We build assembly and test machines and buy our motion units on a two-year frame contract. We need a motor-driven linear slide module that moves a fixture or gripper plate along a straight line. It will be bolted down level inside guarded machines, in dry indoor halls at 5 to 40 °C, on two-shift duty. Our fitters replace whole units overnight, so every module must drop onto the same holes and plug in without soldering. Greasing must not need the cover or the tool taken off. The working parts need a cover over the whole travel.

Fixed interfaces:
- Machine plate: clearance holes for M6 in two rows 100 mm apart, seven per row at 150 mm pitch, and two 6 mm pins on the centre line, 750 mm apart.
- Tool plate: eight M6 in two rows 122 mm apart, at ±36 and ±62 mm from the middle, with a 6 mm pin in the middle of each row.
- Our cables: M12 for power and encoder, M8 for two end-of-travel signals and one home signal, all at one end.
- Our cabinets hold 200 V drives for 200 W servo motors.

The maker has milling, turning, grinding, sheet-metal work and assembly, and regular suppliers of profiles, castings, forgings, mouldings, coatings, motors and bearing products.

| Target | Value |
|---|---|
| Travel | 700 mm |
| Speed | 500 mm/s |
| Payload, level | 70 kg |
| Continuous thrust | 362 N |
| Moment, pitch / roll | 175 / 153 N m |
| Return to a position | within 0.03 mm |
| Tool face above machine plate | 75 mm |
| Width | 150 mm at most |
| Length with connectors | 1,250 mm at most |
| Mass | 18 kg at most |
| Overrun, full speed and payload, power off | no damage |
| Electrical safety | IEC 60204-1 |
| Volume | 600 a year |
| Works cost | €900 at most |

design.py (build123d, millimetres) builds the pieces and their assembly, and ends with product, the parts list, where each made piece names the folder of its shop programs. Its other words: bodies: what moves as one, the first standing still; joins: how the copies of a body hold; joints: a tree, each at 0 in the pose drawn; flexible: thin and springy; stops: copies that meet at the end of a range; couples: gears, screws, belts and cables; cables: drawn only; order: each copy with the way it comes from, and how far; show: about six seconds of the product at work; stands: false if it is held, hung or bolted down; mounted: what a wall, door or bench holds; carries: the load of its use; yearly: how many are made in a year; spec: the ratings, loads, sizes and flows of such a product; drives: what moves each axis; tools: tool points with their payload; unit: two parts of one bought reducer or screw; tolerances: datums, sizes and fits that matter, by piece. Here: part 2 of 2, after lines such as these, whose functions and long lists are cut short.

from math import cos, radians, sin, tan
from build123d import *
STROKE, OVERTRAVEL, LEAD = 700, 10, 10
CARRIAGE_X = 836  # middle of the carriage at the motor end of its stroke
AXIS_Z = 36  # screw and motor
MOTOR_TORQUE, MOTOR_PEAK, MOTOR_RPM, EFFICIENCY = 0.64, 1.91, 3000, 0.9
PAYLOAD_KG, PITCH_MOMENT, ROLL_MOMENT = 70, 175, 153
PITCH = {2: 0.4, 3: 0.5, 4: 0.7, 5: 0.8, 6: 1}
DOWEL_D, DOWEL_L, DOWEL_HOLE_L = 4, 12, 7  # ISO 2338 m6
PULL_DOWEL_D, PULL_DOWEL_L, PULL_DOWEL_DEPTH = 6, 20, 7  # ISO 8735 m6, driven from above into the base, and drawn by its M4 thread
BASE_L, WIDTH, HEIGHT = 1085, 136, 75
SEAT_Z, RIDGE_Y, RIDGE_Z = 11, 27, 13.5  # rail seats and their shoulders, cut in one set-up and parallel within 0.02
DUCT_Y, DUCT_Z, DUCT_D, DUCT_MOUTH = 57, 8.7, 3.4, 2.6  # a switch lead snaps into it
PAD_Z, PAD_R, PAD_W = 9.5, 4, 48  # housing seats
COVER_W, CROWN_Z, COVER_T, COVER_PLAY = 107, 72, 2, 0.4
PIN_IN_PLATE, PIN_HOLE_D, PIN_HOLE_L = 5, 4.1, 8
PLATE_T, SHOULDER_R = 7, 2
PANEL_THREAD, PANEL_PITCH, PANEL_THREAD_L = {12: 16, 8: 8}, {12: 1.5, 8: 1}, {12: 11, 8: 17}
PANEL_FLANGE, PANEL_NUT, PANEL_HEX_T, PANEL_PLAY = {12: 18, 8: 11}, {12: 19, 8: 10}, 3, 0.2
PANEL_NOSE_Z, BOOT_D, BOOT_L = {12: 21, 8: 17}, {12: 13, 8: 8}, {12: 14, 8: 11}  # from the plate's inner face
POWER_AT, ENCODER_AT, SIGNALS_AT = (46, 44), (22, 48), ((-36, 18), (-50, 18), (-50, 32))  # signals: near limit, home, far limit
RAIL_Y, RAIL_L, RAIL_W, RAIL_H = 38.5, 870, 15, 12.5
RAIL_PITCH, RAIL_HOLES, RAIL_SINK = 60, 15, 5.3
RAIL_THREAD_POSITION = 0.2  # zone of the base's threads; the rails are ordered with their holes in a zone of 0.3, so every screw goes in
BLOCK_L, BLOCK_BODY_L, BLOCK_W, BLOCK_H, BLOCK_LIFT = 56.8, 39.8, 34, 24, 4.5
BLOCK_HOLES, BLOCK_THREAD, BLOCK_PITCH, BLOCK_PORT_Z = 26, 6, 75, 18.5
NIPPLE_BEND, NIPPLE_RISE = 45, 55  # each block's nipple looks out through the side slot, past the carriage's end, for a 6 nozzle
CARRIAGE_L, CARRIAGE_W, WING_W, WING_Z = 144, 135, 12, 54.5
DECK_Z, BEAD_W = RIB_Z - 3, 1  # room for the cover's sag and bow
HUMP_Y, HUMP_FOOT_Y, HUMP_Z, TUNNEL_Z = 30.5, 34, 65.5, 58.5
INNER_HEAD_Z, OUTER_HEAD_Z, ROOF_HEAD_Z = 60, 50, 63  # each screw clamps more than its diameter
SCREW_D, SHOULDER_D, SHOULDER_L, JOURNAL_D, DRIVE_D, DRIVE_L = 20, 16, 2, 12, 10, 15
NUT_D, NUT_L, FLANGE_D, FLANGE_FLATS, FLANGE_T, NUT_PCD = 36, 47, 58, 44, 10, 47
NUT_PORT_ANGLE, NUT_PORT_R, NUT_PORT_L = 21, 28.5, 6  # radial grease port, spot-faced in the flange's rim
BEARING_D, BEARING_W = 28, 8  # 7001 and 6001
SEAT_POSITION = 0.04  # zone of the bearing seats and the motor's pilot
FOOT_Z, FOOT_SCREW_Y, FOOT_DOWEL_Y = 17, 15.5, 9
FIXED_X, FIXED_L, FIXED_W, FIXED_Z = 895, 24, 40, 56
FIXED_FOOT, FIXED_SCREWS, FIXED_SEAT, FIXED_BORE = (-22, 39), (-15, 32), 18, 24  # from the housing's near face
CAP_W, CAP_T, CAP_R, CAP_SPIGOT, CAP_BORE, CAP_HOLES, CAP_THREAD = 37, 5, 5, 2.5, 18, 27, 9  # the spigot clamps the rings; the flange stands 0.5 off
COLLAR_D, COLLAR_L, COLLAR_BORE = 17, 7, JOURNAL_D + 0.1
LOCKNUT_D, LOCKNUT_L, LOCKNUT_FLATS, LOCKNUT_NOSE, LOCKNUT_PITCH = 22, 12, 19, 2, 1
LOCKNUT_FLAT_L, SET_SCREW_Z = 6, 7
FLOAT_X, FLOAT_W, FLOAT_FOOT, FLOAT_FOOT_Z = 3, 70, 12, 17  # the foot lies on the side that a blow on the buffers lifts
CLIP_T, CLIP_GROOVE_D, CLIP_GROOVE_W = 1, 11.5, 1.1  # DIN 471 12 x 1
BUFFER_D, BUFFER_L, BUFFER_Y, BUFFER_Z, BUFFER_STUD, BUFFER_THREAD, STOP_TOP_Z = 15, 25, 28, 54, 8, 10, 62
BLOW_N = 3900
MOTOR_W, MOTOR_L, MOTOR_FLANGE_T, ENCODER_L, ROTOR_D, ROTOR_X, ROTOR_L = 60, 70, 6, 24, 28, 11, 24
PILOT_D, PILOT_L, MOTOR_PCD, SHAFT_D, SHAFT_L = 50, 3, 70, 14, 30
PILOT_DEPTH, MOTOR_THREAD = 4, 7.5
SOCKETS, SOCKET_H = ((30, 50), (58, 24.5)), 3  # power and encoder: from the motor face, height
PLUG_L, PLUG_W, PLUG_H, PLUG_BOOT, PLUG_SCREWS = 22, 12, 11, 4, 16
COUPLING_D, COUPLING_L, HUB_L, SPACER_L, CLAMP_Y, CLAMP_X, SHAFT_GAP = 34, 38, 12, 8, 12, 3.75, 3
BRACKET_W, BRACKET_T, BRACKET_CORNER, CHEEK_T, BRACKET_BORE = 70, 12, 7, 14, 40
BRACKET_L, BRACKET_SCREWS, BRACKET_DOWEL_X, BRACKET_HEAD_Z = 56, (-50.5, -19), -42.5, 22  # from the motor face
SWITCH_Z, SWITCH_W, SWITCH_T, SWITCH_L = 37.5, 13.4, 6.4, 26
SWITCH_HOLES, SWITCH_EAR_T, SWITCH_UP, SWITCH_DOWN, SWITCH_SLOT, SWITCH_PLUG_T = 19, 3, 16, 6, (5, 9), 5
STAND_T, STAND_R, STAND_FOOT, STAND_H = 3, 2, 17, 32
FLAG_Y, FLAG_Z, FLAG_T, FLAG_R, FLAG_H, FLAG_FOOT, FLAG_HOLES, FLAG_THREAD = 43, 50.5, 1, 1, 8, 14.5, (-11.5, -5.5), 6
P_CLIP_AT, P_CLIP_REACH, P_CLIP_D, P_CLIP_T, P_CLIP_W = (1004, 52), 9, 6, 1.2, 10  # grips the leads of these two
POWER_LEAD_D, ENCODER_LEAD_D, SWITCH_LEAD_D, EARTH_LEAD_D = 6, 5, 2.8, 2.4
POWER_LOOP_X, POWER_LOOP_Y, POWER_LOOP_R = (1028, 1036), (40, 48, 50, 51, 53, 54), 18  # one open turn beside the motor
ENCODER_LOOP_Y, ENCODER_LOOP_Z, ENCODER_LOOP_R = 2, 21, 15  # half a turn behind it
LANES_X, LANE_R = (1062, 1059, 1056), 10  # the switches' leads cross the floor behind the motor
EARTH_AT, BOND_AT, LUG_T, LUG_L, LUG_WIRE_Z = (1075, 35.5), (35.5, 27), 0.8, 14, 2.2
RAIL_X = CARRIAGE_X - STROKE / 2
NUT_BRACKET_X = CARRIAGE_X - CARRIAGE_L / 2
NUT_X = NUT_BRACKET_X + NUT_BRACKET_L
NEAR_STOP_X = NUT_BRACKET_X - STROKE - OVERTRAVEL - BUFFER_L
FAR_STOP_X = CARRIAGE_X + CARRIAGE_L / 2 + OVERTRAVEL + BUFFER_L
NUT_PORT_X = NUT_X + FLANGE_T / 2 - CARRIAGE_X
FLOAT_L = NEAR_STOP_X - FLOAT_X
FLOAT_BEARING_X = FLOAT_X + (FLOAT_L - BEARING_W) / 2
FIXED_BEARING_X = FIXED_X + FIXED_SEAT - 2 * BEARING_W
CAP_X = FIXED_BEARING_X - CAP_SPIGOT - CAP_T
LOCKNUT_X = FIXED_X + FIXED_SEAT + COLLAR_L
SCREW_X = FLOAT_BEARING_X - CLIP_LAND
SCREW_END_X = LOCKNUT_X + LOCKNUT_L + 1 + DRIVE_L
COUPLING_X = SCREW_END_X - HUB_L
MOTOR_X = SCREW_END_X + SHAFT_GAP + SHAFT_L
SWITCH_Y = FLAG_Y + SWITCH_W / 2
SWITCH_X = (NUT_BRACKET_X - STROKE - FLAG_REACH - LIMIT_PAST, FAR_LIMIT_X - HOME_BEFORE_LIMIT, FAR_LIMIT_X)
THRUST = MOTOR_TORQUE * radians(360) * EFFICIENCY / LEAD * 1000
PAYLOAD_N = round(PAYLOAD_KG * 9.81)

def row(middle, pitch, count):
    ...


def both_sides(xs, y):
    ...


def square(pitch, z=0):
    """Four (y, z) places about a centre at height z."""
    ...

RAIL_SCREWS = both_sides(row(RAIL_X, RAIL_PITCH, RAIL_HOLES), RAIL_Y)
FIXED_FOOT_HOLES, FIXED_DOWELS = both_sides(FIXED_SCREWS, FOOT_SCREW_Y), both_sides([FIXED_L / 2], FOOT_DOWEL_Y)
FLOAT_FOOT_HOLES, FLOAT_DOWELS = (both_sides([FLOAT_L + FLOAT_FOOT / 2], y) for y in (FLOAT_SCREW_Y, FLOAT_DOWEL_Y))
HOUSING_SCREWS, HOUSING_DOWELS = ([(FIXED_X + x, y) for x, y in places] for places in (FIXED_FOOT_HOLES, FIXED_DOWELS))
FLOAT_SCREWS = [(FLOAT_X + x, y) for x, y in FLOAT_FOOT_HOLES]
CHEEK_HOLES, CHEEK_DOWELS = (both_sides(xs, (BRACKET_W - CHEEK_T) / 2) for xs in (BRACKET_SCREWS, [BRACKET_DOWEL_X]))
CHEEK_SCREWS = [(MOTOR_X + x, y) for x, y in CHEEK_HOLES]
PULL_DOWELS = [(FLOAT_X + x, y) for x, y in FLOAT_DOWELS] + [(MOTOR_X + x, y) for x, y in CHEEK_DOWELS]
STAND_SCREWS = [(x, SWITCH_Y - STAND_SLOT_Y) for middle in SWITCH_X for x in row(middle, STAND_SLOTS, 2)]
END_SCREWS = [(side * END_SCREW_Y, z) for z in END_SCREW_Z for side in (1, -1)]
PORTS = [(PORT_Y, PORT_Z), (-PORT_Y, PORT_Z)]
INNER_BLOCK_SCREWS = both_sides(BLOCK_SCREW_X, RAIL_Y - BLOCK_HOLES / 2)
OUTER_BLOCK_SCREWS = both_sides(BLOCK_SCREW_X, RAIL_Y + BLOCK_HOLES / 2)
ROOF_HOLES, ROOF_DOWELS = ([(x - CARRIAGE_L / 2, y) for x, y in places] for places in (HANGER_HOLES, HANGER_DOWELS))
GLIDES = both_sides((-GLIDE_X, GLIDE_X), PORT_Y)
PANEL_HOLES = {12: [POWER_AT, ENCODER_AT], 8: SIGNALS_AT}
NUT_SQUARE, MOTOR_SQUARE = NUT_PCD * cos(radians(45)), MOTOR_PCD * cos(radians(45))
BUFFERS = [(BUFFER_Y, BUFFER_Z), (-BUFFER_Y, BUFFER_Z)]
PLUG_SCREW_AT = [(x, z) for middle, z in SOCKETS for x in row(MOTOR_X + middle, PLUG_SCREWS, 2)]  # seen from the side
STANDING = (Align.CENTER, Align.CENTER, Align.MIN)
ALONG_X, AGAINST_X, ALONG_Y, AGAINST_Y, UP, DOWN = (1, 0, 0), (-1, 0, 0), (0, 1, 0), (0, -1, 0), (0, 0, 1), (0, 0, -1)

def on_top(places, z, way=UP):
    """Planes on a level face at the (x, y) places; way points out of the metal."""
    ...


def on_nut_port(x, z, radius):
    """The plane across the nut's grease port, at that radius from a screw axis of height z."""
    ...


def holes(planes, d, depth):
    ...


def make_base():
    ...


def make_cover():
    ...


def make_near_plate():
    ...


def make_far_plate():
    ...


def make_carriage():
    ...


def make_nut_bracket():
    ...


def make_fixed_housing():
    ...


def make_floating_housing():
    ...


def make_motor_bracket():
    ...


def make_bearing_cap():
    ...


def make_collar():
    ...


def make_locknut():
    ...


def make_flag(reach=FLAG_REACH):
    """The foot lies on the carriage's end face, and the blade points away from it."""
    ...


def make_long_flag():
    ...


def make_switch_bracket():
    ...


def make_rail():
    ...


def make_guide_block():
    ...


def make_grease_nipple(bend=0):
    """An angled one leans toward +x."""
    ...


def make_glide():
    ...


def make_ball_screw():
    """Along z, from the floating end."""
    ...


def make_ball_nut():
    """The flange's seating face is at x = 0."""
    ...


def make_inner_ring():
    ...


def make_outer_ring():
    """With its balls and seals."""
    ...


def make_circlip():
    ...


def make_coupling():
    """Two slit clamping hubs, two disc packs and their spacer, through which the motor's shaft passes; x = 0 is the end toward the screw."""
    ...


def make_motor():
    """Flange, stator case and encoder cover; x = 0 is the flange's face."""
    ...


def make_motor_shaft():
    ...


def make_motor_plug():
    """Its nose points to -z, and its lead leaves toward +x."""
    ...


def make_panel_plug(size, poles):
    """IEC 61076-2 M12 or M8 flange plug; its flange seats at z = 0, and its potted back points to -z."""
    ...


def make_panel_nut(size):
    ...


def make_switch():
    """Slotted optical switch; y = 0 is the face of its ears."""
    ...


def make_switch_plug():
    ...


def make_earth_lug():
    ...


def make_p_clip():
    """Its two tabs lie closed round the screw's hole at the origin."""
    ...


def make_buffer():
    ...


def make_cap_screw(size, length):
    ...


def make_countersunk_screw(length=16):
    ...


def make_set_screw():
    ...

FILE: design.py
def make_dowel():
    with BuildPart() as dowel:
        Cylinder(DOWEL_D / 2, DOWEL_L, align=STANDING)
        chamfer(dowel.edges().filter_by(GeomType.CIRCLE), 0.4)
    return dowel.part


def make_pull_dowel():
    with BuildPart() as dowel:
        Cylinder(PULL_DOWEL_D / 2, PULL_DOWEL_L, align=STANDING)
        chamfer(dowel.edges().filter_by(GeomType.CIRCLE), 0.6)
        holes(on_top([(0, 0)], PULL_DOWEL_L), 4, 8)
    return dowel.part


def at(x, y, z, way=UP):
    """A place whose z axis points along way."""
    turn = {UP: (0, 0, 0), ALONG_X: (0, 90, 0), AGAINST_X: (0, -90, 0), ALONG_Y: (-90, 0, 0)}[way]
    return Location((x, y, z), turn)


if __name__ == "__main__":
    m2x12, m3x6, m3x10 = make_cap_screw(2, 12), make_cap_screw(3, 6), make_cap_screw(3, 10)
    m4x6, m4x12, m4x16, m4x20, m4x30 = (make_cap_screw(4, length) for length in (6, 12, 16, 20, 30))
    m5x12, m5x16, m5x20 = (make_cap_screw(5, length) for length in (12, 16, 20))
    m6x20, countersunk, pull_dowel = make_cap_screw(6, 20), make_countersunk_screw(), make_pull_dowel()
    rail, block, nipple, dowel, collar = make_rail(), make_guide_block(), make_grease_nipple(NIPPLE_BEND), make_dowel(), make_collar()
    inner_ring, outer_ring, buffer, glide = make_inner_ring(), make_outer_ring(), make_buffer(), make_glide()
    stand, switch, switch_plug = make_switch_bracket(), make_switch(), make_switch_plug()
    motor_plug, lug = make_motor_plug(), make_earth_lug()
    signal_plug, large_nut, small_nut = make_panel_plug(8, 3), make_panel_nut(12), make_panel_nut(8)

    blocks = [Location((CARRIAGE_X + x, y, SEAT_Z), (0, 0, 0 if x > 0 else 180)) for x, y in both_sides(row(0, BLOCK_PITCH, 2), RAIL_Y)]
    nipples = [Plane((CARRIAGE_X + end * (BLOCK_PITCH + BLOCK_L) / 2, side * RAIL_Y, SEAT_Z + BLOCK_PORT_Z), z_dir=(end, 0, 0),
                     x_dir=(0, side * cos(radians(NIPPLE_RISE)), sin(radians(NIPPLE_RISE)))).location for end, side in both_sides((-1, 1), 1)]
    flags = [Location((CARRIAGE_X + x, FLAG_Y, FLAG_Z), (180, 0, 0) if x > 0 else (0, 0, 180)) for x in row(0, CARRIAGE_L, 2)]
    switches = [Location((x, SWITCH_Y, 0), (0, 0, 180)) for x in SWITCH_X]
    plugs = [at(MOTOR_X + x, MOTOR_W / 2 + SOCKET_H, z, ALONG_Y) for x, z in SOCKETS]
    fixed_bearings = [at(FIXED_BEARING_X + x, 0, AXIS_Z, ALONG_X) for x in (0, BEARING_W)]
    earths = [place * Rotation(0, 0, 90) for place in (at(*EARTH_AT, SEAT_Z), at(BASE_L, *BOND_AT, AGAINST_X))]
    outside = BASE_L + PLATE_T

    assembly = Compound(children=[
        at(0, 0, 0) * make_base(),  # Base-1
        at(COVER_PLAY, 0, 0) * make_cover(),  # Cover-1
        at(0, 0, 0) * make_near_plate(),  # Near plate-1
        at(BASE_L, 0, 0) * make_far_plate(),  # Far plate-1
        *[at(-PLATE_T, y, z, AGAINST_X) * countersunk for y, z in END_SCREWS],  # Near plate screw
        *[at(outside, y, z, ALONG_X) * countersunk for y, z in END_SCREWS],  # Far plate screw
        *[at(outside, y, z, ALONG_X) * countersunk for y, z in PORTS],  # Cover screw
        *[at(-PIN_IN_PLATE, y, z, ALONG_X) * dowel for y, z in PORTS],  # Cover pin
        *[at(x, y, SEAT_Z) * rail for x, y in both_sides([RAIL_X], RAIL_Y)],  # Rail
        *[at(x, y, SEAT_Z + RAIL_H - RAIL_SINK) * m4x16 for x, y in RAIL_SCREWS],  # Rail screw
        *[place * block for place in blocks],  # Guide block
        *[place * nipple for place in nipples],  # Grease nipple
        on_nut_port(CARRIAGE_X + NUT_PORT_X, AXIS_Z, NUT_PORT_R).location * make_grease_nipple(),  # Nut nipple-1
        at(CARRIAGE_X, 0, 0) * make_carriage(),  # Carriage-1
        *[at(CARRIAGE_X + x, y, DECK_Z) * glide for x, y in GLIDES],  # Cover glide
        *[at(CARRIAGE_X + x, y, INNER_HEAD_Z) * m4x30 for x, y in INNER_BLOCK_SCREWS],  # Inner block screw
        *[at(CARRIAGE_X + x, y, OUTER_HEAD_Z) * m4x20 for x, y in OUTER_BLOCK_SCREWS],  # Outer block screw
        at(NUT_BRACKET_X, 0, 0) * make_nut_bracket(),  # Nut bracket-1
        *[at(CARRIAGE_X + x, y, ROOF_HEAD_Z) * m4x12 for x, y in ROOF_HOLES],  # Nut bracket screw
        *[at(CARRIAGE_X + x, y, TUNNEL_Z - DOWEL_L / 2) * dowel for x, y in ROOF_DOWELS],  # Nut bracket dowel
        at(NUT_X, 0, AXIS_Z) * make_ball_nut(),  # Ball nut-1
        *[at(NUT_X + FLANGE_T, y, z, ALONG_X) * m6x20 for y, z in square(NUT_SQUARE, AXIS_Z)],  # Flange screw
        at(SCREW_X, 0, AXIS_Z, ALONG_X) * make_ball_screw(),  # Ball screw-1
        at(FIXED_X, 0, 0) * make_fixed_housing(),  # Fixed housing-1
        *[place * inner_ring for place in fixed_bearings],  # Fixed bearing inner ring
        *[place * outer_ring for place in fixed_bearings],  # Fixed bearing outer ring
        at(CAP_X, 0, AXIS_Z, ALONG_X) * make_bearing_cap(),  # Bearing cap-1
        *[at(CAP_X, y, z, AGAINST_X) * m4x12 for y, z in square(CAP_HOLES, AXIS_Z)],  # Cap screw
        *[at(x - COLLAR_L, 0, AXIS_Z, ALONG_X) * collar for x in (FIXED_BEARING_X, LOCKNUT_X)],  # Collar
        at(LOCKNUT_X, 0, AXIS_Z, ALONG_X) * make_locknut(),  # Locknut-1
        at(LOCKNUT_X + SET_SCREW_Z, 0, AXIS_Z + LOCKNUT_D / 2) * make_set_screw(),  # Set screw-1
        at(FLOAT_X, 0, 0) * make_floating_housing(),  # Floating housing-1
        at(FLOAT_BEARING_X, 0, AXIS_Z, ALONG_X) * inner_ring,  # Floating bearing inner ring-1
        at(FLOAT_BEARING_X, 0, AXIS_Z, ALONG_X) * outer_ring,  # Floating bearing outer ring-1
        at(FLOAT_BEARING_X - CLIP_T, 0, AXIS_Z, ALONG_X) * make_circlip(),  # Circlip-1
        *[at(x, y, FOOT_Z) * m4x16 for x, y in HOUSING_SCREWS],  # Housing screw
        *[at(x, y, PAD_Z - DOWEL_L / 2) * dowel for x, y in HOUSING_DOWELS],  # Housing dowel
        *[at(x, y, FLOAT_FOOT_Z) * m5x16 for x, y in FLOAT_SCREWS],  # Floating housing screw
        *[at(x, y, PAD_Z - PULL_DOWEL_DEPTH) * pull_dowel for x, y in PULL_DOWELS],  # Pull dowel
        at(COUPLING_X, 0, AXIS_Z) * make_coupling(),  # Coupling-1
        *[at(COUPLING_X + x, CLAMP_Y, AXIS_Z + 4) * m3x10 for x in (CLAMP_X, COUPLING_L - CLAMP_X)],  # Clamp screw
        at(MOTOR_X, 0, 0) * make_motor_bracket(),  # Motor bracket-1
        *[at(x, y, BRACKET_HEAD_Z) * m5x20 for x, y in CHEEK_SCREWS],  # Motor bracket screw
        at(MOTOR_X, 0, AXIS_Z) * make_motor(),  # Servo motor-1
        at(MOTOR_X - SHAFT_L, 0, AXIS_Z, ALONG_X) * make_motor_shaft(),  # Motor shaft-1
        *[at(MOTOR_X + MOTOR_FLANGE_T, y, z, ALONG_X) * m5x12 for y, z in square(MOTOR_SQUARE, AXIS_Z)],  # Motor screw
        plugs[0] * motor_plug,  # Motor plug-1
        plugs[1] * motor_plug,  # Encoder plug-1
        *[place * at(x, 0, PLUG_H - 3) * m2x12 for place in plugs for x in row(0, PLUG_SCREWS, 2)],  # Plug screw
        *[at(x, y, z, way) * buffer for x, way in ((NEAR_STOP_X, ALONG_X), (FAR_STOP_X, AGAINST_X)) for y, z in BUFFERS],  # Buffer
        flags[0] * make_flag(),  # Flag-1
        flags[1] * make_long_flag(),  # Long flag-1
        *[place * at(FLAG_T, y, 0, ALONG_X) * m3x6 for place in flags for y in FLAG_HOLES],  # Flag screw
        *[place * at(0, 0, SEAT_Z) * stand for place in switches],  # Switch bracket
        *[at(x, y, SEAT_Z + STAND_T) * m3x10 for x, y in STAND_SCREWS],  # Switch bracket screw
        *[place * at(0, 0, SWITCH_Z) * switch for place in switches],  # Optical switch
        *[place * at(x, SWITCH_EAR_T, SWITCH_Z, ALONG_Y) * m3x6 for place in switches for x in row(0, SWITCH_HOLES, 2)],  # Switch screw
        *[at(x, FLAG_Y, SWITCH_Z - SWITCH_DOWN) * switch_plug for x in SWITCH_X],  # Switch plug
        at(*P_CLIP_AT, SEAT_Z) * make_p_clip(),  # Lead clip-1
        at(*P_CLIP_AT, SEAT_Z + 2 * P_CLIP_T) * m4x12,  # Lead clip screw-1
        at(BASE_L, *POWER_AT, ALONG_X) * make_panel_plug(12, 4),  # Power connector-1
        at(BASE_L, *ENCODER_AT, ALONG_X) * make_panel_plug(12, 8),  # Encoder connector-1
        *[at(BASE_L, y, z, ALONG_X) * signal_plug for y, z in SIGNALS_AT],  # Signal connector
        *[at(outside, y, z, ALONG_X) * large_nut for y, z in PANEL_HOLES[12]],  # Connector nut
        *[at(outside, y, z, ALONG_X) * small_nut for y, z in SIGNALS_AT],  # Signal connector nut
        *[place * lug for place in earths],  # Earth lug
        *[place * at(0, 0, LUG_T) * m4x6 for place in earths],  # Earth screw
    ])


def copies(name, last, first=1):
    return [f"{name}-{i}" for i in range(first, last + 1)]


def made(folder, material, finish):
    return {"folder": folder, "material": material, "finish": finish}


def thread(male, d, start, end, pitch=None):
    return {"male": male, "d": d, "pitch": pitch or PITCH[d], "from": start, "to": end}


def put(names, way=UP, travel=80):
    return {"put": [names] if isinstance(names, str) else names, "from": way, "travel": travel}


def lead(d, finish, *points):
    return {"d": d, "finish": finish, "through": [["frame", point, way] for point, way in points]}


def plug_outlet(socket):
    return MOTOR_X + socket[0] + PLUG_L / 2 + PLUG_BOOT, MOTOR_W / 2 + SOCKET_H + PLUG_H / 2, socket[1]


def power_lead():
    (left, right), r, top = POWER_LOOP_X, POWER_LOOP_R, SOCKETS[0][1]
    turn = [(right, top, (1, 0.3, 0)), (right + r, top - r, (0, 0.15, -1)), (right, top - 2 * r, (-1, 0.1, 0)),
            (left, top - 2 * r, (-1, 0.1, 0)), (left - r, top - r, UP), (left, top, ALONG_X)]
    return lead(POWER_LEAD_D, "orange plastic", (plug_outlet(SOCKETS[0]), ALONG_X),
                *[((x, y, z), way) for (x, z, way), y in zip(turn, POWER_LOOP_Y)], ((right, POWER_LOOP_Y[-1], top), ALONG_X),
                ((BASE_L - BOOT_L[12], *POWER_AT), ALONG_X))


def encoder_lead():
    (x, y, z), r, end = plug_outlet(SOCKETS[1]), ENCODER_LOOP_R, Vector(BASE_L - BOOT_L[12], *ENCODER_AT)
    low, high = Vector(x + r, ENCODER_LOOP_Y, ENCODER_LOOP_Z), Vector(end.X - r, ENCODER_LOOP_Y, end.Z)
    return lead(ENCODER_LEAD_D, "black plastic", ((x, y, z), ALONG_X), ((x + r, y - r, z - 1), (0, -1, -0.15)), (tuple(low), AGAINST_Y),
                (tuple((low + high) / 2 - Vector(0, r, 0)), tuple((high - low).normalized())), (tuple(high), ALONG_Y),
                ((high.X, end.Y - r, end.Z), ALONG_Y), (tuple(end), ALONG_X))


def switch_lead(i, y, *points):
    """From the points to a lane of its own behind the motor, which it enters from y, and across to its connector."""
    x, end_x, (end_y, end_z) = LANES_X[i], BASE_L - BOOT_L[8], SIGNALS_AT[i]
    return lead(SWITCH_LEAD_D, "grey plastic", *points, ((x - LANE_R, y, LANE_Z), ALONG_X), ((x, y - LANE_R, LANE_Z), AGAINST_Y),
                ((x, end_y + end_x - x, LANE_Z), AGAINST_Y), ((end_x, end_y, end_z), ALONG_X))


def near_switch_lead():
    """Back round its bracket, and along the duct."""
    x, r = SWITCH_X[0] - SWITCH_L / 2 + 2, 9
    high, low = Vector(x, FLAG_Y, PLUG_LEAD_Z), Vector(x, DUCT_Y, LANE_Z)
    return switch_lead(0, DUCT_Y, ((SWITCH_X[0] - SWITCH_PLUG_T / 2, FLAG_Y, PLUG_LEAD_Z), AGAINST_X), (tuple(high), AGAINST_X),
                       (tuple((high + low) / 2 - Vector(r, 0, 0)), tuple((low - high).normalized())), (tuple(low), ALONG_X),
                       *[((along, DUCT_Y, DUCT_Z), ALONG_X) for along in (x + 3 * r, LANES_X[0] - LANE_R - 3 * r)])


def far_switch_lead(i, side, *points):
    """Through the clip, on that side of its eye."""
    y = P_CLIP_AT[1] - P_CLIP_REACH + side * P_CLIP_D / 4
    return switch_lead(i, y, ((SWITCH_X[i] + SWITCH_PLUG_T / 2, FLAG_Y, PLUG_LEAD_Z), ALONG_X), *points,
                       *[((x, y, LANE_Z), ALONG_X) for x in row(P_CLIP_AT[0], P_CLIP_W, 2)])


def earth_lead(*points):
    return lead(EARTH_LEAD_D, "green-yellow plastic", *points, ((EARTH_AT[0], EARTH_AT[1] + LUG_L, SEAT_Z + LUG_WIRE_Z), AGAINST_Y))


def panel_plug(name, size, grams):
    male = thread(True, PANEL_THREAD[size], (0, 0, 0), (0, 0, PANEL_THREAD_L[size]), PANEL_PITCH[size])
    return {"bought": name, "finish": "nickel", "grams": grams, "threads": [male]}


def panel_nut(size, grams):
    female = thread(False, PANEL_THREAD[size], (0, 0, 0), (0, 0, PANEL_HEX_T), PANEL_PITCH[size])
    return {"bought": f"brass lock nut M{PANEL_THREAD[size]} x {PANEL_PITCH[size]}", "finish": "nickel", "grams": grams, "threads": [female]}


def dowelled_seat(x, sole, dowels):
    """The bore on the screw's axis at x, placed from the sole and the two dowel holes in it."""
    return {"datums": [(*sole, PAD_Z), *[(*dowel, PAD_Z + DOWEL_HOLE_L / 2) for dowel in dowels]],
            "features": [{"at": (x, 0, AXIS_Z), "size": "H7", "position": SEAT_POSITION}]}


def nipple_of(name, grams):
    return {"bought": name, "finish": "zinc steel", "grams": grams, "threads": [thread(True, 4, (0, 0, 0), (0, 0, -4))]}


PLUG_LEAD_Z, LANE_Z, EARTH_BEND_Z = SWITCH_Z - SWITCH_DOWN - 5, SEAT_Z + P_CLIP_T + P_CLIP_D / 2, (SEAT_Z + LUG_WIRE_Z + BOND_AT[1]) / 2
EXTRUDED, MILLED, STEEL, SHEET = "aluminium 6063-T6", "aluminium 6061-T6", "steel C45", "steel DC01"
ANODISED = "#8e8e88 anodised aluminium"
GUIDE = f"linear guide EG15: rail 15 x 12.5 x {RAIL_L} with two ball slide blocks"
BALL_SCREW = "ball screw 20 x 10, rolled, C7, with preloaded flanged nut; ends and M4 grease port machined to order"
SERVO = "AC servo motor 200 W 200 V, 0.64 Nm, 3000 rpm, 60 flange, with absolute encoder"
FIXED_BEARING = "angular contact ball bearing 7001, 12 x 28 x 8, sealed, matched pair"
STUD = thread(True, 4, (0, 0, 0), (0, 0, -BUFFER_STUD))

product = {
    "name": "Ball screw slide module 136 x 75, stroke 700",
    "yearly": 600,
    "pieces": {
        "Base": made("base", EXTRUDED, ANODISED),
        "Cover": made("cover", EXTRUDED, ANODISED),
        "Carriage": made("carriage", EXTRUDED, ANODISED),
        "Near plate": made("near_plate", MILLED, ANODISED),
        "Far plate": made("far_plate", MILLED, ANODISED),
        "Nut bracket": made("nut_bracket", MILLED, ANODISED),
        "Fixed housing": made("fixed_housing", MILLED, ANODISED),
        "Floating housing": made("floating_housing", MILLED, ANODISED),
        "Motor bracket": made("motor_bracket", MILLED, ANODISED),
        "Bearing cap": made("bearing_cap", STEEL, "blackened steel"),
        "Collar": made("collar", STEEL, "blackened steel"),
        "Locknut": {**made("locknut", STEEL, "blackened steel"),
                    "threads": [thread(False, JOURNAL_D, (0, 0, 0), (0, 0, LOCKNUT_L), LOCKNUT_PITCH)]},
        "Flag": made("flag", SHEET, "zinc steel"),
        "Long flag": made("long_flag", SHEET, "zinc steel"),
        "Switch bracket": made("switch_bracket", SHEET, "zinc steel"),
        "Rail": {"bought": GUIDE, "material": "steel", "finish": "steel", "grams": 1088},
        "Guide block": {"bought": GUIDE, "material": "steel", "finish": "steel", "grams": 150, "threads": [
            *[thread(False, 4, (x, y, BLOCK_H), (x, y, BLOCK_H - BLOCK_THREAD)) for x, y in square(BLOCK_HOLES)],
            thread(False, 4, (BLOCK_L / 2, 0, BLOCK_PORT_Z), (BLOCK_L / 2 - 6, 0, BLOCK_PORT_Z))]},
        "Ball screw": {"bought": BALL_SCREW, "material": "steel", "finish": "steel", "grams": 2015, "threads": [
            thread(True, JOURNAL_D, (0, 0, LOCKNUT_X - SCREW_X - 3), (0, 0, SCREW_END_X - DRIVE_L - SCREW_X), LOCKNUT_PITCH)]},
        "Ball nut": {"bought": BALL_SCREW, "material": "steel", "finish": "steel", "grams": 300, "threads": [
            thread(False, 4, *(tuple(on_nut_port(FLANGE_T / 2, 0, r).origin) for r in (NUT_PORT_R, NUT_PORT_R - NUT_PORT_L)))]},
        "Grease nipple": nipple_of("grease nipple M4, 45 degrees", 1.5),
        "Nut nipple": nipple_of("grease nipple M4, straight", 1),
        "Cover glide": {"bought": "push-in glide 6 x 1.5 with a ribbed stem for a 3 hole", "material": "acetal (POM)", "finish": "black plastic", "grams": 0.1},
        "Fixed bearing inner ring": {"bought": FIXED_BEARING, "finish": "steel", "grams": 7},
        "Fixed bearing outer ring": {"bought": FIXED_BEARING, "finish": "steel", "grams": 16},
        "Floating bearing inner ring": {"bought": "BEARING 6001"},
        "Floating bearing outer ring": {"bought": "BEARING 6001"},
        "Circlip": {"bought": "circlip DIN 471 12 x 1", "material": "spring steel", "finish": "blackened steel", "grams": 0.5, "flexible": True},
        "Set screw": {"bought": "brass-tipped set screw M4 x 5", "finish": "blackened steel", "grams": 0.3, "threads": [thread(True, 4, (0, 0, 0), (0, 0, -4))]},
        "Coupling": {"bought": "clamping double disc coupling 34 x 38, bores 10 and 14, 5 Nm", "material": "aluminium", "finish": "aluminium", "grams": 72, "threads": [
            thread(False, 3, (x, CLAMP_Y, -0.5), (x, CLAMP_Y, -10)) for x in (CLAMP_X, COUPLING_L - CLAMP_X)]},
        "Servo motor": {"bought": SERVO, "material": "aluminium", "finish": "#77777a paint", "grams": 620, "threads": [
            thread(False, 2, (x - MOTOR_X, MOTOR_W / 2 + SOCKET_H, z - AXIS_Z), (x - MOTOR_X, MOTOR_W / 2 + SOCKET_H - 6, z - AXIS_Z))
            for x, z in PLUG_SCREW_AT]},
        "Motor shaft": {"bought": SERVO, "material": "steel", "finish": "steel", "grams": 180},
        "Motor plug": {"bought": "keyed motor power plug, 3 + PE, 250 V 7 A", "finish": "black plastic", "grams": 6},
        "Encoder plug": {"bought": "keyed encoder plug, 6 poles", "finish": "black plastic", "grams": 6},
        "Power connector": panel_plug("M12 S-coded rear-mount panel connector, 3 + PE, 630 V 12 A, potted on its lead and earth tail", 12, 18),
        "Encoder connector": panel_plug("M12 A-coded rear-mount panel connector, 8 poles, 30 V 2 A, potted on its lead", 12, 18),
        "Signal connector": panel_plug("M8 rear-mount panel connector, 3 poles, 60 V 3 A, potted on its lead", 8, 6),
        "Connector nut": panel_nut(12, 3),
        "Signal connector nut": panel_nut(8, 1),
        "Optical switch": {"bought": "slotted optical sensor 24 V DC, NPN, 5 mm slot", "finish": "black plastic", "grams": 3},
        "Switch plug": {"bought": "keyed sensor plug, 4 poles", "finish": "white plastic", "grams": 1},
        "Earth lug": {"bought": "ring terminal M4 with toothed eye, 0.5 to 1.5 mm2", "material": "copper", "finish": "tin", "grams": 1},
        "Lead clip": {"bought": "nylon P-clip 6 mm for an M4 screw", "material": "PA6", "finish": "black plastic", "grams": 0.6},
        "Buffer": {"bought": "urethane buffer 15 x 25 with M4 stud", "material": "rubber", "finish": "black rubber", "grams": 8, "threads": [STUD]},
        "Pull dowel": {"bought": "dowel pin ISO 8735 6 x 20, with M4 pulling thread", "material": "steel", "finish": "steel", "grams": 3.6},
        # Screws and studs go in with medium-strength thread locker, except those of the plugs and the earth lugs.
        # The flange screws, which are tightened later, have a nylon patch instead.
        **{name: {"bought": "ISO2338 4x12"} for name in ("Housing dowel", "Nut bracket dowel", "Cover pin")},
        **{name: {"bought": "ISO10642 M4x16", "finish": "zinc steel"} for name in ("Near plate screw", "Far plate screw", "Cover screw")},
        **{name: {"bought": f"ISO4762 {size}"} for name, size in {
            "Rail screw": "M4x16", "Housing screw": "M4x16", "Inner block screw": "M4x30", "Outer block screw": "M4x20",
            "Nut bracket screw": "M4x12", "Flange screw": "M6x20", "Cap screw": "M4x12", "Clamp screw": "M3x10",
            "Floating housing screw": "M5x16", "Motor bracket screw": "M5x20", "Motor screw": "M5x12", "Plug screw": "M2x12", "Flag screw": "M3x6",
            "Switch screw": "M3x6", "Switch bracket screw": "M3x10", "Lead clip screw": "M4x12", "Earth screw": "M4x6"}.items()},
    },
    "bodies": {
        "frame": ["Base-1"],
        "carriage": [
            "Carriage-1", "Nut bracket-1", "Ball nut-1", *copies("Guide block", 4), *copies("Grease nipple", 4), "Nut nipple-1", *copies("Cover glide", 4),
            *copies("Inner block screw", 8), *copies("Outer block screw", 8), *copies("Nut bracket screw", 4),
            *copies("Nut bracket dowel", 2), *copies("Flange screw", 4), "Flag-1", "Long flag-1", *copies("Flag screw", 4)],
        "spindle": [
            "Ball screw-1", "Motor shaft-1", "Coupling-1", *copies("Clamp screw", 2), "Locknut-1", "Set screw-1", *copies("Collar", 2),
            *copies("Fixed bearing inner ring", 2), "Floating bearing inner ring-1", "Circlip-1"],
    },
    "joins": [
        *[[dowel, "Base-1", "press"] for dowel in copies("Housing dowel", 2) + copies("Pull dowel", 4)],
        *[[glide, "Carriage-1", "press"] for glide in copies("Cover glide", 4)],
        *[[dowel, "Nut bracket-1", "press"] for dowel in copies("Nut bracket dowel", 2)],
        *[[pin, "Near plate-1", "press"] for pin in copies("Cover pin", 2)],
        *[[f"Switch plug-{i}", f"Optical switch-{i}", "press"] for i in (1, 2, 3)],  # pushed home by hand, and held by a friction lock
        ["Floating bearing inner ring-1", "Ball screw-1", "press"],  # on a k5 journal, which is drawn at its nominal size
        ["Coupling-1", "Ball screw-1", "clamp"],
        ["Coupling-1", "Motor shaft-1", "clamp"],
    ],
    "joints": [
        {"name": "travel", "type": "slide", "on": "frame", "moves": "carriage", "at": (CARRIAGE_X, 0, AXIS_Z), "axis": ALONG_X,
         "range": [-STROKE - OVERTRAVEL, OVERTRAVEL]},
        {"name": "spindle", "type": "hinge", "on": "frame", "moves": "spindle", "at": (FIXED_BEARING_X + BEARING_W, 0, AXIS_Z), "axis": ALONG_X},
    ],
    "couples": [{"follows": "spindle", "drive": "travel", "ratio": -360 / LEAD, "between": ["Ball screw-1", "Ball nut-1"], "unit": True}],
    # The range ends where the buffers are first touched
    "stops": [
        {"joint": "travel", "at": -STROKE - OVERTRAVEL, "between": ["Carriage-1", "Buffer-1"]},
        {"joint": "travel", "at": OVERTRAVEL, "between": ["Carriage-1", "Buffer-3"]},
    ],
    "drives": [{"joint": "travel", "by": ["Servo motor-1", "Motor shaft-1"], "rated": round(THRUST), "peak": round(THRUST * MOTOR_PEAK / MOTOR_TORQUE),
                "speed": MOTOR_RPM * LEAD / 60, "brake": False}],
    "tools": [{"on": "Carriage-1", "at": (CARRIAGE_X, 0, HEIGHT), "payload_kg": PAYLOAD_KG}],
    "carries": [{"on": ["Carriage-1"], "newtons": PAYLOAD_N}],
    "stands": False,
    "mounted": ["Base-1"],  # the side slots are open: the machine that it is bolted into guards them

    # The servo drive, its 6 A breaker, its stop button and the fused 24 V supply stand in the machine's cabinet.
    # The drive limits the motor's current and trips on overload; the motor's heat leaves through its bracket, the slots and the notch.
    # Each lead is a sheathed harness, made and tested beforehand, with a keyed plug at one end and a potted panel connector at the other.
    # 200 V three-phase from the drive, 1.6 A rated and 5.8 A peak: power connector (12 A), 4 x 0.5 mm2 lead, motor plug (7 A); no core lies open.
    # Earth: from the power connector to the motor in that lead, and by its tail to the lug on the base, which bonds the far plate.
    # The cover and the near plate are bonded by their screws, whose threads and countersinks are left bare.
    # 5 V, 0.2 A from the drive: encoder connector, screened lead of three pairs, encoder plug; position returns to the drive's encoder input.
    # 24 V, 0.1 A from the cabinet: a signal connector and a lead for each switch, with two supply poles and one signal pole.
    # Near limit, home and far limit go to the drive's inputs; a limit blocks travel its way and brakes at peak torque.
    # From up to 350 mm/s that halts the full payload before the buffers; from 500 mm/s they take the last 6 J.
    # The stop button takes the drive's torque off. There is no brake and no fan.
    "cables": [
        power_lead(),
        encoder_lead(),
        earth_lead(((EARTH_AT[0], POWER_AT[0] + 0.6 * BOOT_D[12] / 2, POWER_AT[1] - 0.8 * BOOT_D[12] / 2), (0, 0.6, -0.8)),
                   ((EARTH_AT[0], DUCT_Y, EARTH_BEND_Z + 1), DOWN)),
        earth_lead(((BASE_L - LUG_WIRE_Z, BOND_AT[0] + LUG_L, BOND_AT[1]), ALONG_Y),
                   (((BASE_L - LUG_WIRE_Z + EARTH_AT[0]) / 2, DUCT_Y + 0.4, EARTH_BEND_Z), (-0.5, 0, -0.87))),
        near_switch_lead(),
        far_switch_lead(1, 1, ((SWITCH_X[2], FLAG_Y + 3, PLUG_LEAD_Z - 7), (1, 0, -0.3))),
        far_switch_lead(2, -1),
    ],
    # The rails' threads are drilled in the set-up that cuts their shoulders and the dowel holes of all three supports.
    # Each seat is held to its own sole and dowel holes, which keeps the motor within the 0.15 of offset that the disc coupling takes.
    "tolerances": {
        "Base": {"features": [{"at": (x, y, SEAT_Z / 2), "position": RAIL_THREAD_POSITION} for x, y in RAIL_SCREWS]},
        "Fixed housing": dowelled_seat(FIXED_SEAT / 2, (FIXED_L / 2, 0), FIXED_DOWELS),
        "Floating housing": dowelled_seat(FLOAT_L / 2, (FLOAT_L / 2, 0), FLOAT_DOWELS),
        "Motor bracket": dowelled_seat(-PILOT_DEPTH / 2, (-BRACKET_L / 2, (BRACKET_W - CHEEK_T) / 2), CHEEK_DOWELS),
    },
    "order": [
        {"put": ["Base-1"]},
        put(copies("Housing dowel", 2)),
        {"put": ["Rail-1"], "path": [(0, 3, 0), (0, 0, 80)]},
        {"put": ["Rail-2"], "path": [(0, -3, 0), (0, 0, 80)]},
        # A clamp across both rails holds them on their shoulders at each pair of screws.
        put(copies("Rail screw", 2 * RAIL_HOLES)),
        {"group": "fixed support", "steps": [
            {"put": ["Fixed housing-1"]},
            put(["Fixed bearing inner ring-2", "Fixed bearing outer ring-2"], AGAINST_X, 50),
            put(["Fixed bearing inner ring-1", "Fixed bearing outer ring-1"], AGAINST_X, 50),
            put("Bearing cap-1", AGAINST_X, 40),
            put(copies("Cap screw", 4), AGAINST_X, 40)]},
        {"group": "screw unit", "steps": [
            {"put": ["Ball screw-1", "Ball nut-1"]},
            put("Nut bracket-1", AGAINST_X, NUT_X),
            put(copies("Nut bracket dowel", 2)),
            put(copies("Flange screw", 4), ALONG_X, 140),  # only run in, so that the nut still floats
            put("Nut nipple-1", tuple(on_nut_port(0, 0, 1).origin), 15),
            put("Collar-1", ALONG_X),
            put("@fixed support", ALONG_X, 90),
            put("Collar-2", ALONG_X),
            put("Locknut-1", ALONG_X),
            put("Set screw-1"),
            put(["Floating bearing inner ring-1", "Floating bearing outer ring-1"], AGAINST_X, 20),
            put("Circlip-1", AGAINST_X, 20)]},
        # Held by its two loose blocks, the fixed housing and the nut bracket, it goes down on one pair of dowels.
        put("@screw unit"),
        put(copies("Housing screw", 4)),
        *[step for i, end in enumerate((-1, 1, -1, 1), 1) for step in (
            {"group": f"block {i}", "steps": [{"put": [f"Guide block-{i}"]}, put(f"Grease nipple-{i}", (end, 0, 0), 10)]},
            {"put": [f"@block {i}"], "path": [(RAIL_X + end * (RAIL_L + BLOCK_PITCH) / 2 - (CARRIAGE_X + end * BLOCK_PITCH / 2), 0, 0), (0, 0, 70)]})],
        put("Floating housing-1", AGAINST_X, 50),
        put(copies("Pull dowel", 2)),
        put(copies("Floating housing screw", 2)),
        put(copies("Buffer", 2), ALONG_X, 12),
        {"group": "motor", "steps": [{"put": ["Servo motor-1", "Motor shaft-1"]}, put("Coupling-1", AGAINST_X, 50), put("Clamp screw-2")]},
        {"group": "motor unit", "steps": [
            {"put": ["Motor bracket-1"]},
            put("@motor", ALONG_X, 60),
            put(copies("Motor screw", 4), ALONG_X, 90),
            put(["Motor plug-1", "Encoder plug-1"], ALONG_Y, 20),
            put(copies("Plug screw", 4), ALONG_Y, 20)]},
        {"put": ["@motor unit"], "path": [(HUB_L + 2, 0, 0), (0, 0, 80)]},
        put(copies("Pull dowel", 4, 3)),
        put(copies("Motor bracket screw", 4)),
        put("Clamp screw-1"),
        put(copies("Buffer", 4, 3), AGAINST_X, 12),
        *[step for i in (1, 2, 3) for step in (
            {"group": f"switch {i}", "steps": [
                {"put": [f"Switch bracket-{i}"]},
                put(f"Optical switch-{i}", AGAINST_Y, 20),
                put(copies("Switch screw", 2 * i, 2 * i - 1), AGAINST_Y, 20),
                {"put": [f"Switch plug-{i}"], "path": [(0, 0, -5), (0, -20, 0)]}]},
            put(f"@switch {i}"))],
        put(copies("Switch bracket screw", 6)),
        {"group": "saddle", "steps": [
            {"put": ["Carriage-1"]},
            put(copies("Cover glide", 4)),
            put("Flag-1", AGAINST_X, 20),
            put(copies("Flag screw", 2), AGAINST_X, 60),
            put("Long flag-1", ALONG_X, 20),
            put(copies("Flag screw", 4, 3), ALONG_X, 80)]},
        put("@saddle"),
        put([*copies("Inner block screw", 8), *copies("Outer block screw", 8)]),
        # The next four screws first only draw the nut bracket up to the roof. At the near end, where the floating bearing
        # holds the screw at its height, a long key through the carriage's tunnel tightens the flange screws.
        # Back beside the fixed support, the screw centres the nut bracket sideways before it is tightened.
        put(copies("Nut bracket screw", 4)),
        # The connectors hang on their leads, whose loops let the plate be held 25 off; with the nuts undone it comes away free.
        {"group": "far end", "steps": [
            {"put": ["Far plate-1"]},
            put("Earth lug-2", AGAINST_X, 20),
            put("Earth screw-2", AGAINST_X, 30),
            put(["Power connector-1", "Encoder connector-1", *copies("Signal connector", 3)], AGAINST_X, 23),
            put([*copies("Connector nut", 2), *copies("Signal connector nut", 3)], ALONG_X, 20)]},
        put("@far end", ALONG_X, 25),
        put(copies("Far plate screw", 4), ALONG_X, 30),
        {"put": ["Earth lug-1"], "path": [(0, 0, 3), (-15, 0, 0), (0, 0, 70)]},
        put("Earth screw-1"),
        {"put": ["Lead clip-1"], "path": [(0, 0, 4), (-10.5, 0, 0), (0, 0, 70)]},
        put("Lead clip screw-1"),
        put("Cover-1"),
        put(copies("Cover screw", 2), ALONG_X, 30),
        {"group": "near end", "steps": [{"put": ["Near plate-1"]}, put(copies("Cover pin", 2), ALONG_X, 20)]},
        put("@near end", AGAINST_X, 20),
        put(copies("Near plate screw", 4), AGAINST_X, 30),
    ],
    "show": [
        {"move": {"travel": -STROKE}, "seconds": 2},
        {"move": {"travel": -STROKE / 2}, "seconds": 1.2},
        {"move": {"travel": -STROKE * 3 / 4}, "seconds": 0.9},
        {"move": {"travel": 0}, "seconds": 1.8},
    ],
    "spec": {
        "size": [None, WIDTH, HEIGHT],
        "grams": 15000,
        "volts": 200, "watts": 200,
        "mates": [["Carriage-1", "M6"], ["Base-1", "M6"], ["Motor bracket-1", "PCD 70"]],
        "loads": [
            {"on": "Carriage-1", "newtons": PAYLOAD_N, "way": DOWN, "at": (CARRIAGE_X - PITCH_MOMENT / PAYLOAD_N * 1000, 0, HEIGHT)},
            {"on": "Carriage-1", "newtons": PAYLOAD_N, "way": DOWN, "at": (CARRIAGE_X, ROLL_MOMENT / PAYLOAD_N * 1000, HEIGHT)},
            {"joint": "travel", "newtons": round(THRUST)},
            # an overrun at full speed and payload, with the torque off
            {"on": "Floating housing-1", "newtons": BLOW_N, "way": AGAINST_X, "at": (NEAR_STOP_X, 0, BUFFER_Z)},
            {"on": "Motor bracket-1", "newtons": BLOW_N, "way": ALONG_X, "at": (FAR_STOP_X, 0, BUFFER_Z)}],
    },
}
